**Background**
Motorists and small garages change spin-on oil filters that sit deep among pipes and brackets. The can is thin sheet steel, often oily, and seized after a year on the engine. We need a hand-held oil filter wrench whose handle can be angled to clear the engine. We make pressed-steel hand tools and expect to sell 50,000 of this size a year.

**Goals**
- Fit every can from 89 to 99 mm in diameter.
- Put 40 N m on the can with no more than 250 N at the middle of the grip, handle in line.
- Work one-handed, and let go by itself for the next bite.
- Let the handle tilt at least 90° to either side of the plane in which the can turns, and stay where it is put.
- Spread the load so that the can doesn't collapse.

**Constraints**
- Nothing may take a lasting set under 250 N at mid-grip, on any can in the range and at any handle angle.
- The head may take up no more than 40 mm along the can.
- Overall length at most 310 mm; mass at most 450 g.
- At least 120 mm of grip, for a gloved hand.
- It lives in a toolbox with engine oil and workshop damp.
- It may drive one way only, if it can be turned over to drive the other.
- Factory cost at most €8, for a shop price near €25.
- Our automatic bending machine takes steel up to 2 mm thick. Anything thicker needs a press die of its own.

## Design

**Holding a thin, oily can**

On the smallest can, 40 N m is 900 N at the rim (40 / 0.0445). Two jaws at a friction of 0.15 would each have to press with 3 kN, and thin sheet folds under that. A cap that fits the can's end suits one diameter, so a 10 mm range means a set of caps.

A steel band round most of the can spreads the squeeze, and its friction builds up along the wrap. I choose a band that the handle tightens, so a harder pull grips harder. One end is fixed under a curved shoe. The other is drawn in by a lever that pivots on the shoe.

**How much band the lever must take in**

The open loop is 101 mm inside, so a 99 mm can passes even with 0.5 mm dimples in the band. Closing to 89 mm takes in 38 mm of circumference (π × 12). The lever's pivot A and the link's pivot B are 28 mm apart. A swing of about 97° carries B along a 42 mm chord. Over the same swing a 20 mm arm would give 30 mm, which is too little. A longer arm would weaken the pull for the same hand force.

The band is 25.4 mm wide and can't enter the lever, whose cheeks are 12.2 mm apart. A 2.5 mm link, 37.5 mm between holes, joins them through a slot in the band's end.

**Forces from a 250 N hand**

Mid-grip lies about 170 mm from A, so 250 N makes 42.5 N m there. On a 99 mm can the hand is about 182 mm from the can's axis, and 40 N m needs 220 N.

The 89 mm can is the hard case. The lever has swung past square to the link, whose line passes only about 16 mm from A. The pull is then 42.5 / 0.016 = 2.7 kN, and it sizes the link, band and rivets.

**A band that is also the return spring**

The band is 301 stainless spring strip, 0.6 mm thick. Closing from the open radius to the smallest can strains its surface by 0.08 % (0.3 × (1/44.8 − 1/50.8)), so it springs open and swings the lever back. No other return spring is needed. At 2.7 kN its full section carries 177 MPa (2,700 / 15.2).

Its end folds round the rivet in a long teardrop and is spot welded to itself. The eye's inside radius is 3 mm, five thicknesses. The strip runs lengthwise through the die, so this bend lies across the grain, where hard strip folds best. Nine dimples under the shoe bite into the paint.

**A shoe that is hard in the middle and weldable at the ends**

The shoe is 3.5 mm 16MnCr5, about 66 mm along its curve, with two ears raised from the same blank. Separate ears would add pieces and a loaded weld. Reliefs beside the ears let them bend without tearing, but leave the pad 14.4 mm wide. I estimate up to 20 N m there on an 89 mm can: 20,000 / 29.4 = 680 MPa. In 3 mm steel, at the same width, it would be 930 MPa (20,000 / 21.6), and the corners of the reliefs would reach yield. Soft steel wouldn't bear even the 680 MPa. The middle 30 mm is therefore carburised and the ends are left soft, because the five spot welds to the band must stay out of the hard case. The tip's back is coined to a ramp, over which link and band slide.

**A lever from folded strip**

A forging would need trimming and machining, which the €8 doesn't favour. A 16 × 2.5 mm strip, folded double, gives two cheeks for the rivets and an eye for the handle's bolt in one piece. A 2 mm strip would run on the automatic bending machine, but I estimate that with a tilted handle at 250 N the edges of its bends and the ends of its neck seams would just reach yield. At 2.5 mm they see about a fifth less (2 / 2.5 = 0.8), and the lever needs a press die of its own.

The weak direction is twist. With the handle tilted 90°, 250 N puts 24.5 N m (250 × 0.098) along the lever. As two loose strips the neck would see about 410 MPa of shear. A TIG seam along each edge makes it act as one bar, at roughly 210 MPa. A sleeve between the cheeks and a spacer outside each keep them square on rivet A. The lever is 16MnCr5, welded while soft, then carburised, hardened and plated.

**Pivots that share pieces**

The gap between link and cheek equals the gap between lever and ear, 4.85 mm, so one 4.7 mm spacer serves all four places. This saves tooling. Spacers and sleeve are cold formed from C10C wire.

The rivets are 5.8 mm in 6 mm holes. Rivet A passes 2.5 kN from cheeks to ears across 7.85 mm on each side: 1,250 × 7.85 / 19.2 = 510 MPa in bending. The three working rivets are therefore boron steel with hardened shanks and soft, hollow tails for rolling over.

**A handle that tilts and stays**

The swivel bolt lies in the band's plane, square to the rivets. The handle can tilt and still close the band, though at 90° the hand's arm about A falls from 170 to 73 mm. A detent would give fixed steps and more pieces. A disc spring beside the eye, pressed from 1.05 to 0.8 mm, gives about 330 N and a drag near 0.5 N m. The whole tool's weight hung 0.1 m out makes only 0.39 N m.

A solid steel handle of the same outline, 16 × 22.8 × 170 mm, would weigh 0.49 kg and break the mass limit alone. A single 3 mm strip would see 1,020 MPa in bending (24,500 / 24). I bend a 16 × 3 mm C45 strip to a U, about 0.13 kg. Its legs take the moment as a push and a pull of 1.24 kN, and a cross rivet ties them near the bolt. At 3 mm it needs its own press die.

The grip is a hard polypropylene core moulded over the frame, with an oil-proof elastomer skin as the second shot. The core is hollow between the legs, which saves mass and keeps its walls from being thick.

**Bought parts**

The M8 button-head bolt, M8 nylon-insert locknut and 16 mm disc spring are bought. The bolt is 32 mm long, which isn't a preferred length: 30 mm would stop inside the nylon, and 35 mm would stand 4.2 mm out. At 32 mm its full thread passes the nylon, with 1.2 mm showing.

**Order of assembly**

1. Mould core and skin on the frame.
2. Put in the disc spring, the lever's eye, the bolt and the nut, and set the drag.
3. Set the cross rivet.
4. Rivet the link and two spacers into the lever.
5. Weld the band's tail, then band to shoe.
6. Bring shoe and band to the lever and link, add the sleeve and the other two spacers, and set the last two rivets.

**Check against the brief**

- Cans of 89 to 99 mm: met; the loop opens to 101 mm, and the lever closes it on 89 mm at about 97°.
- 40 N m within 250 N: missed on an oily can. The levers give it at 220 N or less, but I estimate a needed friction of up to 0.16, and an oily can may give 0.10, so there it rests on the dimples. If they slip, the hand is thrown at the engine: before release the band needs a rough face, such as bonded grit, all round its wrap, to be tested on oily cans; it will scratch a new filter's paint. The grit and its bond have to be worked out, since the band flexes, gets oily and slides over the shoe's tip.
- One-handed, with release: to be tested.
- Tilt: met, about 144° each way, where the grip's collar meets the lever, against the 90° asked. Holding the angle is to be tested: the estimated drag of 0.5 N m exceeds the 0.39 N m above, but wear will lower it.
- Can not crushed: to be tested, first at 89 mm, where the shoe is flatter than the can.
- No lasting set: missed in the band. On an 89 mm can it may set slightly beside the last shoe welds; on a 99 mm can it may set at its doubled tail. By the estimates above, lever and shoe stay below yield. Link, rivets, bolt and frame have no verdict yet: their stresses, also with the handle tilted, have to be worked out and set against their yield. Before release the band's last shoe welds and doubled tail must be reworked: where the welds sit, and how the tail runs out without a sharp step in stiffness, have to be worked out and tried on both cans. The model has neither this rework nor the band's rough face.
- Head along the can: met, 37.6 mm over rivet A, of 40 mm allowed.
- Length: met, 274 mm of at most 310 mm. Mass: met, 398 g of at most 450 g.
- Grip: met, about 138 mm for the 120 mm asked.
- Oil and damp: to be tested. Steel parts are stainless, plated, blackened or phosphated; blackening needs oil to resist rust.
- One-way drive: met; the wrench is turned over to tighten.
- Cost: not costed, which must be done before release. The folded lever and the shared spacer serve it; the press dies that shoe, lever, link and frame each need count against it.

Three more weak points stay open. The smallest can needs a wide swing before it bites. The grip's hollow is open toward the head and can collect dirt. The swivel turns on the bolt's thread, which will wear faster than a plain shank. The swing and the dirt have to be tried in real engine bays, and the swivel in a wear test; if it loosens too soon, it needs a bolt with a plain shank in the eye.

design.py (build123d, millimetres) builds the pieces and their assembly, and ends with product, the parts list, where each made piece names the folder of its shop programs. Its other words: bodies: what moves as one, the first standing still; joins: how the copies of a body hold; joints: a tree, each at 0 in the pose drawn; holds_by: the pair that keeps a setting, or hand, or load; lifted: off the floor for this move; flexible: thin and springy; stops: copies that meet at the end of a range; loops: pins that close a linkage; order: each copy with the way it comes from, and how far; show: about six seconds of the product at work; stands: false if it is held, hung or bolted down; set: formed after fitting; limbs: a latch, tab or flap that bends as part of its piece; yearly: how many are made in a year; spec: the ratings, loads, sizes and flows of such a product.

FILE: design.py
"""Swivel-handle band wrench for oil filters of 89 to 99 mm."""
from functools import cache
from math import acos, atan2, cos, degrees, dist, radians, sin

from build123d import *


# Rivets: 0.2 of play in every hole, before plating
pivot_hole, rivet_d, rivet_float = 6, 5.8, 0.05
head_d, head_edge, head_h = 10.4, 0.8, 2.2
curl_d, curl_h, bore_d = 9.6, 1.4, 4
bore_depth = 1.5

# Band, of hard-rolled strip: it is the spring that opens the wrench
# The loop slips over a 99 mm filter can, and closes on it after 25 degrees of the lever, on one of 89 mm after 97
band_w, band_t, loop_r, loop_sweep = 25.4, 0.6, 50.5, 301
eye_reach, tail_l, lap_gap = 36.5, 31, 0.04
eye_ramp, eye_neck_r = 15, 10
slot_w, slot_reach = 3, 9  # the slot runs on to the end of the tail
dimple_d, dimple_h, dimple_angles, dimple_pitch = 2.4, 0.5, (3, 10, 17), 6
weld_d, weld_dent, weld_z, tail_weld = 4.5, 0.1, 7.5, 25
shoe_welds = [(28, weld_z), (28, -weld_z), (-21, 0), (-31, weld_z), (-31, -weld_z)]

# Shoe: between the reliefs the pad is 14.4 wide and bears up to 20 N m, so its middle and its ears are hardened
shoe_t, shoe_half, shoe_corner = 3.5, 36, 2
ear_w, ear_h, ear_r, relief_w = 14, 64, 4.5, 4
relief_depth = 5.5  # the reliefs run half a thickness past the ears' bends
hard_w = 30
ramp_l, ramp_h, tip_r = 6, 1.5, 1  # the tip's back is coined to a rounded ramp, over which link and band slide

# Lever and link, both hardened
lever_w, lever_t, lever_span, side_play = 16, 2.5, 17.2, 0.15
bolt_hole, crank, crank_r, neck_r = 8.2, 40, 9, 6
# So that a tilted handle can't twist the neck, a flush TIG seam 2 deep closes each of its edges; between them the baths rinse through
neck_l, neck_gap = 5, 0.2  # the seams are left out
kink, pivot_drop, cheek_l, ab, bevel_l, bevel_h = 4.5, 2.5, 50.5, 28, 11, 5
nose_l, nose_r = 5.5, 5
bc, link_w, link_t, link_end = 37.5, 11.5, 2.5, 7
spacer_d, sleeve_play = 8, 0.1

# Handle frame, hardened
leg_w, leg_t = 16, 3
cross_x = 13
frame_l, bow_r, bow_flat, bow_tilt, slant = 162.5, 4.5, 4.8, 7, 10
key_d, key_xs = 6, (45, 80, 115)

# Swivel: the legs spring 0.13 each to take eye and disc spring, and the nut draws them back: 330 N, a drag of 0.5 N m
disc_d, disc_bore, disc_t, disc_free, disc_fitted = 16, 8.2, 0.6, 1.05, 0.8
bolt_l, nut_h, nut_thread, nut_turn = 32, 8, 5.5, 10  # the bolt's full thread passes the nylon ring, and its tip just shows

# Grip: its two edges in plan, and its half thickness, from the collar's crease to the butt's
near_edge = [(32.5, -21.5), (44, -19), (57, -18), (85, -19), (115, -19.5), (142, -19), (153.5, -19.5), (160, -21), (164, -24.5)]
far_edge = [(32.5, 21), (44, 18), (57, 17), (75, 18.5), (98, 20), (126, 18.5), (145, 16), (159, 12.5)]
crown = [(32.5, 13.5), (55, 12.5), (95, 13), (130, 12.5), (161, 11.5)]
grip_front, front_w, front_h, fullness = 29, 33, 21, 0.72
panel_at, panel_l, panel_w, panel_swell, panel_depth = (97.5, -1), 54, 11.5, (11, 7), 0.5
# The borders of the soft pads, as runs of (points, end tangents); the back face repeats the front
finger_border = [([(43, 25), (44.5, 17), (48.5, 5), (52, -2.5), (57, -9), (65, -12)], [(0.15, -1), (1, 0)]),
                 ([(65, -12), (99, -11.5), (135, -10)], [(1, 0), (1, 0.03)]),
                 ([(135, -10), (144.5, -11), (151.5, -15.5), (156, -25)], [(1, 0.03), (0.1, -1)])]
palm_border = [([(51, 25), (52.5, 16), (56.5, 11.5), (63, 10)], [(0.1, -1), (1, -0.05)]),
               ([(63, 10), (95, 11), (118, 14), (132, 17), (150, 25)], [(1, -0.05), (1, 0.6)])]
finger_lean, palm_lean, collar_lean = (0.012, 0.012), (-0.012, -0.02), 0.5  # draft on the core's steps
spine_w, spine_h, spine_fullness, skin_t = 30, 21, 0.85, 2
hollow_w, hollow_h, hollow_r, hollow_draft = 14, 19, 4, 0.6
hollow_end, hollow_wall = frame_l - 2 * leg_t, 1.5
channel_x, channel_h = 48, 4
heel_at, heel_w, heel_h, heel_edge = (163.5, -15.4), 3, 13, 0.8
butt_dome = [(0, 0), (1.3, 0.8), (2.8, 3), (3.9, 7), (4.4, 10.5)]  # (height, inset)


def keyhole(eye_r, neck_r, t, gap, ramp):
    """A strip folded round an eye, its legs together: the straight of each ramp, and how far from the eye the legs meet."""
    both, a = eye_r + neck_r + t, radians(ramp)
    straight = (both * cos(a) - neck_r - t - gap / 2) / sin(a)
    return straight, both * sin(a) + straight * cos(a)


def polar(length, angle):
    return Vector(length, 0).rotate(Axis.Z, angle)


def bearing(v):
    return degrees(atan2(v.Y, v.X))


# Strips are lists of straights and of bends (angle to the left, inside radius)
eye_flat, eye_l = keyhole(pivot_hole / 2, eye_neck_r, band_t, lap_gap, eye_ramp)
eye_side = [(-eye_ramp, eye_neck_r), eye_flat]
band_path = [(loop_sweep, loop_r), eye_reach - eye_l, *eye_side, (180 + 2 * eye_ramp, pivot_hole / 2), *eye_side[::-1], tail_l - eye_l]
tip_angle = 90 - shoe_half
eye_frame = Rot(Z=tip_angle + loop_sweep) * Pos(loop_r - lap_gap / 2, eye_reach)
pad_r = loop_r + band_t

# The frame's end fills the butt: its bow lies along the dome, and its far leg slants in as the grip does
leg_gap = lever_w + disc_fitted
frame_w = leg_gap + 2 * leg_t
bow = polar(bow_flat, 90 + bow_tilt)
slant_flat = (leg_gap - 2 * bow_r - bow.Y) / sin(radians(slant))
bow_x = frame_l - leg_t - bow_r
slant_x = bow_x + bow.X - slant_flat * cos(radians(slant))
frame_path = [bow_x + leg_w / 2, (90 + bow_tilt, bow_r), bow_flat, (90 - bow_tilt - slant, bow_r), slant_flat, (slant, bow_r), slant_x + leg_w / 2]

ramp_flat, neck_x = keyhole(bolt_hole / 2, neck_r, lever_t, neck_gap, crank)
crank_radii = crank_r + neck_r + lever_t
crank_flat = ((lever_span - neck_gap) / 2 - lever_t - crank_radii * (1 - cos(radians(crank)))) / sin(radians(crank))
crank_x = neck_x + neck_l + crank_radii * sin(radians(crank)) + crank_flat * cos(radians(crank))
cheek = [cheek_l, (-crank, crank_r), crank_flat, (crank, neck_r), neck_l, (crank, neck_r), ramp_flat]
lever_path = [*cheek, (-180 - 2 * crank, bolt_hole / 2), *cheek[::-1]]
spacer_l = (lever_span - link_t) / 2 - lever_t - side_play
# A sleeve between the cheeks keeps them square on rivet A when a tilted handle twists the lever
sleeve_l = lever_span - 2 * lever_t - sleeve_play
# Each ear stands a spacer off the lever, which leaves the pad its width between the bends
ear_span = lever_span + 2 * (side_play + spacer_l + shoe_t)

# Pivots, from the middle of the swivel: A joins shoe and lever, B lever and link, C link and band
cheek_frame = Pos(-crank_x, 0) * Rot(Z=kink)
A, B = ((cheek_frame * Pos(x, -pivot_drop)).position for x in (nose_l - cheek_l, nose_l - cheek_l + ab))
nose = [(cheek_frame * Pos(x - cheek_l, y)).position for x, y in ((bevel_l, lever_w / 2), (0, lever_w / 2 - bevel_h), (0, -lever_w / 2))]
ear_to_eye = eye_frame.position - Vector(0, ear_h)
ac = ear_to_eye.length
C = A + polar(ac, kink - degrees(acos((ab**2 + ac**2 - bc**2) / (2 * ab * ac))))
loop_place = Pos(A) * Rot(Z=bearing(C - A) - bearing(ear_to_eye)) * Pos(0, -ear_h)


def strip(path, t, start, heading):
    """The edge view of a bent strip; start lies in the middle of its thickness."""
    with BuildSketch() as section:
        with BuildLine():
            at, way = Vector(start), polar(1, heading)
            for step in path:
                edge = JernArc(at, way, step[1] + t / 2, step[0]) if isinstance(step, tuple) else Line(at, at + way * step)
                at, way = edge @ 1, edge % 1
        trace(line_width=t)
    return section.sketch


def on_loop(angle, z):
    """A place on the band's inner face, so far from the shoe's middle toward its tip; its z points into the loop."""
    return Rot(Z=-angle) * Pos(0, loop_r, z) * Rot(X=90)


def make_band():
    standing = (Align.CENTER, Align.CENTER, Align.MIN)
    dimples = [on_loop(a, row * dimple_pitch) for a in dimple_angles for row in (-1, 0, 1)]
    with BuildPart() as band:
        extrude(strip(band_path, band_t, polar(loop_r + band_t / 2, tip_angle), tip_angle + 90), band_w / 2, both=True)
        with BuildSketch(Plane(eye_frame * Rot(Y=90))):
            SlotOverall(2 * slot_reach, slot_w, rotation=90)
        extrude(amount=pivot_hole, both=True, mode=Mode.SUBTRACT)
        with Locations(eye_frame):
            Box(pivot_hole, tail_l + 1, slot_w, align=(Align.MAX, Align.MAX, Align.CENTER), mode=Mode.SUBTRACT)
        with Locations(*(place * Pos(Z=-weld_dent) for place in dimples)):
            Cone(dimple_d / 2 + weld_dent, dimple_d / 2 - dimple_h, dimple_h + weld_dent, align=standing)
        with Locations(*(place * Pos(Z=-band_t - weld_dent) for place in dimples)):
            Cone(dimple_d / 2 + weld_dent, dimple_d / 2 - dimple_h, dimple_h + weld_dent, align=standing, mode=Mode.SUBTRACT)
        # Dents of the spot welds: five under the shoe, two on the folded tail
        with Locations(*(on_loop(*weld) for weld in shoe_welds),
                       *(eye_frame * Pos(lap_gap / 2 + band_t, -tail_weld, z) * Rot(Y=90) for z in (-weld_z, weld_z))):
            Cylinder(weld_d / 2, 2 * weld_dent, mode=Mode.SUBTRACT)
    return band.part


def ear_section(grow=0):
    """The shoe's outer (grow = 0) or inner (grow = -shoe_t) face across the ears, as a filled section."""
    with BuildSketch(Plane.YZ) as section:
        with Locations((pad_r - grow, 0)):
            RectangleRounded(3 * ear_w, ear_span + 2 * grow, ear_r + shoe_t + grow, align=(Align.MIN, Align.CENTER))
    return section.sketch


def make_shoe():
    with BuildPart() as ears:
        revolve(Rot(Z=-shoe_half) * (ear_section() - ear_section(-shoe_t)), Axis.Z, 2 * shoe_half)
        with BuildSketch():
            with Locations((0, ear_h / 2)):
                SlotCenterToCenter(ear_h, ear_w, rotation=90)
            with Locations((0, ear_h)):
                Circle(pivot_hole / 2, mode=Mode.SUBTRACT)
        extrude(amount=band_w, both=True, mode=Mode.INTERSECT)
    with BuildPart() as shoe:
        with BuildSketch():
            add(strip([(2 * shoe_half, pad_r)], shoe_t, polar(pad_r + shoe_t / 2, tip_angle), tip_angle + 90))
            chamfer(vertices().sort_by(Axis.X)[-1], ramp_l, ramp_h, reference=edges().sort_by(SortBy.LENGTH)[-1])
            fillet(vertices().sort_by(Axis.X)[-1], tip_r)
        extrude(amount=band_w / 2, both=True)
        with BuildSketch(Plane.XZ):
            RectangleRounded(2 * polar(pad_r + shoe_t, tip_angle).X, band_w, shoe_corner)
            # Reliefs beside the ears, and the room for the ears' bends
            with GridLocations(ear_w + relief_w, band_w, 2, 2):
                RectangleRounded(relief_w, 2 * relief_depth, shoe_t / 2, mode=Mode.SUBTRACT)
            with GridLocations(0, ear_span, 1, 2):
                Rectangle(ear_w, 2 * (shoe_t + ear_r), mode=Mode.SUBTRACT)
        extrude(amount=-ear_h, mode=Mode.INTERSECT)
        add(ears.part)
    return shoe.part


def make_lever():
    z = (lever_span - lever_t) / 2
    with BuildPart() as lever:
        extrude(Plane.XZ * strip(lever_path[1:-1], lever_t, (-crank_x, z), 0), lever_w / 2, both=True)
        with BuildSketch(Plane.XY.offset(z), Plane.XY.offset(-z)):
            Polygon((-crank_x, -lever_w / 2), (-crank_x, lever_w / 2), *nose, align=None)
            fillet(vertices().sort_by(Axis.X)[:3], nose_r)
            with Locations(A, B):
                Circle(pivot_hole / 2, mode=Mode.SUBTRACT)
        extrude(amount=lever_t / 2, both=True)
    return lever.part


def make_link():
    with BuildPart() as link:
        with BuildSketch():
            SlotOverall(bc + 2 * link_end, link_w)
            with GridLocations(bc, 0, 2, 1):
                Circle(pivot_hole / 2, mode=Mode.SUBTRACT)
        extrude(amount=link_t / 2, both=True)
    return link.part


def bush(length):
    with BuildPart() as body:
        with BuildSketch():
            Circle(spacer_d / 2)
            Circle(pivot_hole / 2, mode=Mode.SUBTRACT)
        extrude(amount=length / 2, both=True)
    return body.part


def make_spacer():
    return bush(spacer_l)


def make_sleeve():
    return bush(sleeve_l)


def rivet(grip, tail=None):
    """A semi-tubular rivet, its head on z = 0, with the tail rolled over; given a tail length, as it is headed."""
    r, end = rivet_d / 2, -grip - rivet_float
    with BuildPart() as body:
        with BuildSketch(Plane.XZ):
            with BuildLine():
                TangentArc((0, head_h), (head_d / 2, head_edge), tangent=(1, 0))
                Polyline((head_d / 2, head_edge), (head_d / 2, 0), (r, 0), (r, end))
                if tail:
                    Polyline((r, end), (r, end - tail), (bore_d / 2, end - tail), (bore_d / 2, end))
                else:
                    Line((r, end), (curl_d / 2, end))
                    EllipticalCenterArc(((curl_d + bore_d) / 4, end), (curl_d - bore_d) / 4, curl_h, start_angle=180, arc_size=180)
                Polyline((bore_d / 2, end), (bore_d / 2, end + bore_depth / 2), (0, end + bore_depth), (0, head_h))
            make_face()
        revolve(axis=Axis.Z)
    return body.part


def make_band_rivet():
    return rivet(band_w)


def make_pivot_rivet():
    return rivet(ear_span)


def make_cross_rivet():
    return rivet(frame_w)


def make_lever_rivet():
    return rivet(lever_span)


@cache
def make_handle_frame():
    with BuildPart() as frame:
        extrude(strip(frame_path, leg_t, (-leg_w / 2, -(leg_gap + leg_t) / 2), 0), leg_w / 2, both=True)
        with BuildSketch(Plane.XZ):
            with Locations((frame_l / 2, 0)):
                SlotCenterToCenter(frame_l, leg_w)
        extrude(amount=leg_gap, both=True, mode=Mode.INTERSECT)
        with BuildSketch(Plane.XZ):
            Circle(bolt_hole / 2)
            with Locations((cross_x, 0)):
                Circle(pivot_hole / 2)
            with Locations(*((x, 0) for x in key_xs)):
                Circle(key_d / 2)
        extrude(amount=leg_gap, both=True, mode=Mode.SUBTRACT)
    return frame.part


def oval(a, b, full=fullness):
    """An ellipse (full = 0.55) with fuller shoulders."""
    with BuildSketch() as outline:
        with BuildLine():
            for x, y in ((a, b), (-a, b), (-a, -b), (a, -b)):
                Bezier((x, 0), (x, full * y), (full * x, y), (0, y))
        make_face()
    return outline.sketch


def row_place(near, far, half):
    """A section of the grip is given by its near end, its far end and its half thickness."""
    near, far = Vector(near), Vector(far)
    return Pos((near + far) / 2) * Rot(Z=bearing(far - near)) * Rot(X=90)


def row_oval(row, inset=0):
    return oval(dist(*row[:2]) / 2 - inset, row[2] - inset)


def grip_loft(rows, inset=0):
    return loft([row_place(*row) * row_oval(row, inset) for row in rows], mode=Mode.PRIVATE)


guides = [Spline(points).positions([k / 24 for k in range(25)]) for points in (near_edge, far_edge, crown)]
grip_rows = [(tuple(near), tuple(far), top.Y) for near, far, top in zip(*guides)]
front_row = ((grip_front, -front_w / 2), (grip_front, front_w / 2), front_h / 2)
butt = grip_rows[-1]


@cache
def grip_body():
    """The grip's outer form: bevelled collar, waist, swell and hooked heel, with a sunk panel in each face."""
    with BuildPart() as panels:
        with BuildSketch():
            with Locations(panel_at):
                SlotOverall(panel_l, panel_w)
                Ellipse(*panel_swell)
        extrude(amount=leg_w, both=True)
        add(grip_loft(grip_rows, panel_depth), mode=Mode.SUBTRACT)
    with BuildPart() as body:
        add([grip_loft([front_row, grip_rows[0]]), grip_loft(grip_rows)])
        loft([row_place(*butt) * Pos(Z=z) * row_oval(butt, inset) for z, inset in butt_dome])
        add(panels.part, mode=Mode.SUBTRACT)
    return body.part


@cache
def soft_zone():
    """Where the soft skin lies: collar and finger pad, and palm pad, round a hard spine."""
    with BuildSketch() as finger_pad:
        with BuildLine():
            collar, fingers, heel = (Spline(points, tangents=ends) for points, ends in finger_border)
            Polyline(heel @ 1, (cross_x, (heel @ 1).Y), (cross_x, (collar @ 0).Y), collar @ 0)
        make_face()
    with BuildSketch() as palm_pad:
        with BuildLine():
            palm, ridge = (Spline(points, tangents=ends) for points, ends in palm_border)
            Line(ridge @ 1, palm @ 0)
        make_face()
    with BuildPart() as zone:
        for side in (1, -1):
            extrude(finger_pad.sketch, leg_w, dir=(*finger_lean, side))
            extrude(palm_pad.sketch, leg_w, dir=(*palm_lean, side))
        extrude(Plane.YZ * oval(spine_w / 2, spine_h / 2, spine_fullness), 2 * frame_l, mode=Mode.SUBTRACT)
        with BuildSketch(Plane.XZ):
            front = grip_front + skin_t
            Polygon((0, -leg_w), (front + collar_lean, -leg_w), (front, 0), (front + collar_lean, leg_w), (0, leg_w), align=None)
        extrude(amount=spine_w, both=True)
    return zone.part


def channel():
    """A groove in the core's far edge, through which the skin flows from the collar to the palm pad."""
    with BuildPart() as groove:
        with BuildSketch(Plane.XZ.offset(-spine_w / 2 - 0.5)):
            with Locations((channel_x, 0)):
                Rectangle(leg_w, channel_h)
        extrude(amount=-2 * leg_w, taper=-1)
    return groove.part


def heel_pocket():
    """A groove under the finger pad, which runs on into the heel and cores it out; the skin fills it, and is anchored there."""
    with BuildPart() as pocket:
        with BuildSketch(Plane(heel_at, x_dir=(0, 0, 1), z_dir=(-1, 0, 0))):
            Rectangle(heel_h, heel_w)
            chamfer(vertices(), heel_edge)
        extrude(amount=heel_at[0], taper=-hollow_draft)
    return pocket.part


def hollow(corner=hollow_r):
    """The room between the legs, open toward the head."""
    with BuildPart() as room:
        with BuildSketch(Plane.YZ):
            RectangleRounded(hollow_w, hollow_h, corner)
        extrude(amount=hollow_end, taper=hollow_draft)
        split(bisect_by=Plane((slant_x, leg_gap / 2 - hollow_wall), z_dir=polar(1, 90 - slant)), keep=Keep.BOTTOM)
    return room.part


@cache
def make_grip_core():
    with BuildPart() as core:
        add(grip_body())
        add([soft_zone(), channel(), heel_pocket(), hollow(), make_handle_frame()], mode=Mode.SUBTRACT)
    return core.part


def make_grip_skin():
    with BuildPart() as skin:
        add(grip_body())
        add(soft_zone() + channel() + heel_pocket(), mode=Mode.INTERSECT)
        add([hollow(), make_handle_frame()], mode=Mode.SUBTRACT)
    return skin.part


def make_swivel_bolt():
    """ISO 7380 M8 button head."""
    with BuildPart() as bolt:
        with BuildSketch(Plane.XZ):
            with BuildLine():
                Polyline((2.8, 4.4), (0, 4.4), (0, -bolt_l), (3.4, -bolt_l), (4, 0.6 - bolt_l), (4, 0), (7, 0), (7, 0.7))
                RadiusArc((2.8, 4.4), (7, 0.7), 7.5)
            make_face()
        revolve(axis=Axis.Z)
        with BuildSketch(Plane.XY.offset(4.4)):
            RegularPolygon(2.5, 6, major_radius=False)
        extrude(amount=-2.6, mode=Mode.SUBTRACT)
    return bolt.part


def make_locknut():
    """DIN 985 M8, its rim rolled over the nylon ring."""
    with BuildPart() as nut:
        with BuildSketch(Plane.XZ):
            Polygon((4, 0), (6.5, 0), (7.6, 0.6), (7.6, nut_thread - 0.6), (6.3, nut_thread), (6.3, nut_h - 1), (5.5, nut_h),
                    (4.8, nut_h), (4.8, nut_h - 0.5), (4, nut_h - 0.5), align=None)
        revolve(axis=Axis.Z)
        with BuildSketch():
            RegularPolygon(6.5, 6, major_radius=False)
        extrude(amount=nut_h, mode=Mode.INTERSECT)
    return nut.part


def make_disc_spring():
    """DIN 2093 B 16, at its free height: the lever's eye presses it down to disc_fitted."""
    with BuildPart() as disc:
        with BuildSketch(Plane.XZ):
            Polygon((disc_d / 2, 0), (disc_d / 2, disc_t), (disc_bore / 2, disc_free), (disc_bore / 2, disc_free - disc_t), align=None)
        revolve(axis=Axis.Z)
    return disc.part


mid = Pos(Z=ear_span / 2 + rivet_float + curl_h)
handle = mid * Pos(Y=disc_fitted / 2)

if __name__ == "__main__":
    spacer, far, near = make_spacer(), Rot(X=-90), Rot(X=90)
    assembly = Compound(children=[
        mid * loop_place * make_shoe(),  # Shoe-1
        mid * loop_place * make_band(),  # Band-1
        mid * make_lever(),  # Lever-1
        mid * Pos((B + C) / 2) * Rot(Z=bearing(C - B)) * make_link(),  # Link-1
        *[mid * Pos(pivot) * Pos(Z=side * (side_play + (between + spacer_l) / 2)) * spacer
          for pivot, between in ((B, link_t), (A, lever_span)) for side in (1, -1)],  # Spacer
        mid * Pos(A) * make_sleeve(),  # Sleeve-1
        mid * Pos(A) * Pos(Z=ear_span / 2) * make_pivot_rivet(),  # Pivot rivet-1
        mid * Pos(B) * Pos(Z=lever_span / 2) * make_lever_rivet(),  # Lever rivet-1
        mid * Pos(C) * Pos(Z=band_w / 2) * make_band_rivet(),  # Band rivet-1
        handle * make_handle_frame(),  # Handle frame-1
        handle * make_grip_core(),  # Grip core-1
        handle * make_grip_skin(),  # Grip skin-1
        handle * Pos(cross_x, frame_w / 2) * far * make_cross_rivet(),  # Cross rivet-1
        handle * Pos(Y=leg_gap / 2) * near * make_disc_spring(),  # Disc spring-1
        handle * Pos(Y=frame_w / 2) * far * make_swivel_bolt(),  # Swivel bolt-1
        handle * Pos(Y=-frame_w / 2) * near * Rot(Z=nut_turn) * make_locknut(),  # Locknut-1
    ])


def at(point):
    return list((mid * Pos(point)).position)


up = [0, 0, 1]
cinch_open, cinch_shut, smallest_can, swivel_end = -3, 175, 97, 144
flex = polar(loop_r + band_t / 2, 196)  # the band bends all along its length
product = {
    "name": "Swivel-handle oil filter wrench",
    "yearly": 50000,

    "pieces": {
        "Shoe": {"folder": "shoe", "material": "case-hardening steel 16MnCr5", "finish": "blackened steel"},
        "Band": {"folder": "band", "material": "stainless spring steel 301", "finish": "stainless steel", "flexible": True},
        "Lever": {"folder": "lever", "material": "case-hardening steel 16MnCr5", "finish": "chrome"},
        "Link": {"folder": "link", "material": "steel C45", "finish": "blackened steel"},
        "Spacer": {"folder": "spacer", "material": "cold-heading steel C10C", "finish": "blackened steel"},
        "Sleeve": {"folder": "sleeve", "material": "cold-heading steel C10C", "finish": "blackened steel"},
        "Pivot rivet": {"folder": "pivot_rivet", "material": "bolt steel 23MnB4", "finish": "nickel", "set": True},
        "Cross rivet": {"folder": "cross_rivet", "material": "cold-heading steel C10C", "finish": "nickel", "set": True},
        "Lever rivet": {"folder": "lever_rivet", "material": "bolt steel 23MnB4", "finish": "nickel", "set": True},
        "Band rivet": {"folder": "band_rivet", "material": "bolt steel 23MnB4", "finish": "nickel", "set": True},
        "Handle frame": {"folder": "handle_frame", "material": "steel C45", "finish": "blackened steel"},
        "Grip core": {"folder": "grip_core", "material": "PP", "finish": "#d42233 plastic"},
        "Grip skin": {"folder": "grip_skin", "material": "TPE", "finish": "black rubber"},  # an oil-proof TPV
        "Disc spring": {"bought": "disc spring DIN 2093 B, 16 x 8.2 x 0.6, 410 N", "material": "spring steel 51CrV4",
                        "finish": "phosphated, dark grey", "grams": 0.7, "flexible": True},
        "Swivel bolt": {"bought": f"ISO7380 M8x{bolt_l}", "finish": "zinc steel"},
        "Locknut": {"bought": "DIN 985 nylon-insert lock nut M8", "finish": "zinc steel", "grams": 5,
                    "threads": [{"male": False, "d": 8, "pitch": 1.25, "from": [0, 0, 0], "to": [0, 0, nut_h]}]},
    },
    "bodies": {
        "loop": ["Shoe-1", "Band-1", "Pivot rivet-1", "Band rivet-1", "Spacer-3", "Spacer-4", "Sleeve-1"],
        "lever": ["Lever-1", "Lever rivet-1", "Spacer-1", "Spacer-2"],
        "link": ["Link-1"],
        "handle": ["Handle frame-1", "Grip core-1", "Grip skin-1", "Cross rivet-1", "Disc spring-1", "Swivel bolt-1", "Locknut-1"],
    },
    "joins": [
        ["Band-1", "Shoe-1", "weld"],  # five spot welds; two more close the band's own tail
        ["Pivot rivet-1", "Shoe-1", "stake"], ["Lever rivet-1", "Lever-1", "stake"], ["Band rivet-1", "Band-1", "stake"],
        ["Cross rivet-1", "Handle frame-1", "stake"],
        ["Grip core-1", "Handle frame-1", "overmould"], ["Grip skin-1", "Grip core-1", "overmould"],
    ],
    "joints": [
        # The lever turns on the shoe, which the band's bending half carries; the band's own spring opens it again
        {"name": "cinch", "type": "hinge", "on": "band", "moves": "lever", "at": at(A), "axis": up, "range": [cinch_open, cinch_shut], "holds_by": "hand"},
        {"name": "link", "type": "hinge", "on": "lever", "moves": "link", "at": at(B), "axis": up},
        {"name": "swivel", "type": "hinge", "on": "lever", "moves": "handle", "at": at((0, 0)), "axis": [0, 1, 0], "range": [-swivel_end, swivel_end],
         "holds_by": ["Disc spring-1", "Lever-1"], "lifted": True},
    ],
    "limbs": [{"name": "band", "of": "Band-1", "box": [[-2 * loop_r, flex.Y, -band_w], [0.75 * loop_r, 2 * loop_r, band_w]],
               "at": at((loop_place * Pos(flex)).position), "axis": up, "range": [-28, 1], "with": ["Shoe-1", "Pivot rivet-1", "Spacer-3", "Spacer-4", "Sleeve-1"]}],
    "stops": [{"joint": "cinch", "at": cinch_open, "between": ["Link-1", "Locknut-1"]},
              {"joint": "cinch", "at": cinch_shut, "between": ["Band-1", "Shoe-1"]},
              *({"joint": "swivel", "at": end, "between": ["Grip skin-1", "Lever-1"]} for end in (-swivel_end, swivel_end))],
    "loops": [{"between": ["link", "loop"], "at": at(C), "axis": up}],
    "order": [
        {"put": ["Handle frame-1"]},
        {"put": ["Grip core-1"], "from": [1, 0, 0], "travel": 130},  # core and skin are moulded in place
        {"put": ["Grip skin-1"], "from": up, "travel": 40},
        {"put": ["Disc spring-1"], "from": [0, -1, 0], "travel": 10},
        {"put": ["Lever-1"], "from": [-1, 0, 0], "travel": 25},  # its eye rides up the disc's cone; nothing ties the legs yet
        {"put": ["Swivel bolt-1"], "from": [0, 1, 0], "travel": 40},
        {"put": ["Locknut-1"], "from": [0, -1, 0], "travel": 12},
        {"put": ["Cross rivet-1"], "from": [0, 1, 0], "travel": 35},
        {"put": ["Link-1"], "from": [0, -1, 0], "travel": 25},
        {"put": ["Spacer-1", "Spacer-2"], "from": [0, 1, 0], "travel": 25},
        {"put": ["Lever rivet-1"], "from": up, "travel": 30},
        {"group": "band and shoe", "steps": [{"put": ["Band-1"]}, {"put": ["Shoe-1"], "from": [0, 1, 0], "travel": 20}]},
        {"put": ["@band and shoe"], "from": [0, -1, 0], "travel": 30},
        {"put": ["Spacer-3", "Spacer-4", "Sleeve-1"], "from": [0, 1, 0], "travel": 25},
        {"put": ["Pivot rivet-1", "Band rivet-1"], "from": up, "travel": 37},
    ],
    "show": [{"move": {"cinch": smallest_can}, "seconds": 1.5}, {"move": {"cinch": 0}, "seconds": 1}, {"move": {"swivel": -70}, "seconds": 1},
             {"move": {"cinch": smallest_can}, "seconds": 1.5}, {"move": {"cinch": 0, "swivel": 0}, "seconds": 1}],
    "stands": False,
    "spec": {"loads": [{"joint": "cinch", "newtons": 250}], "size": [274, None, None], "grams": 390},
}
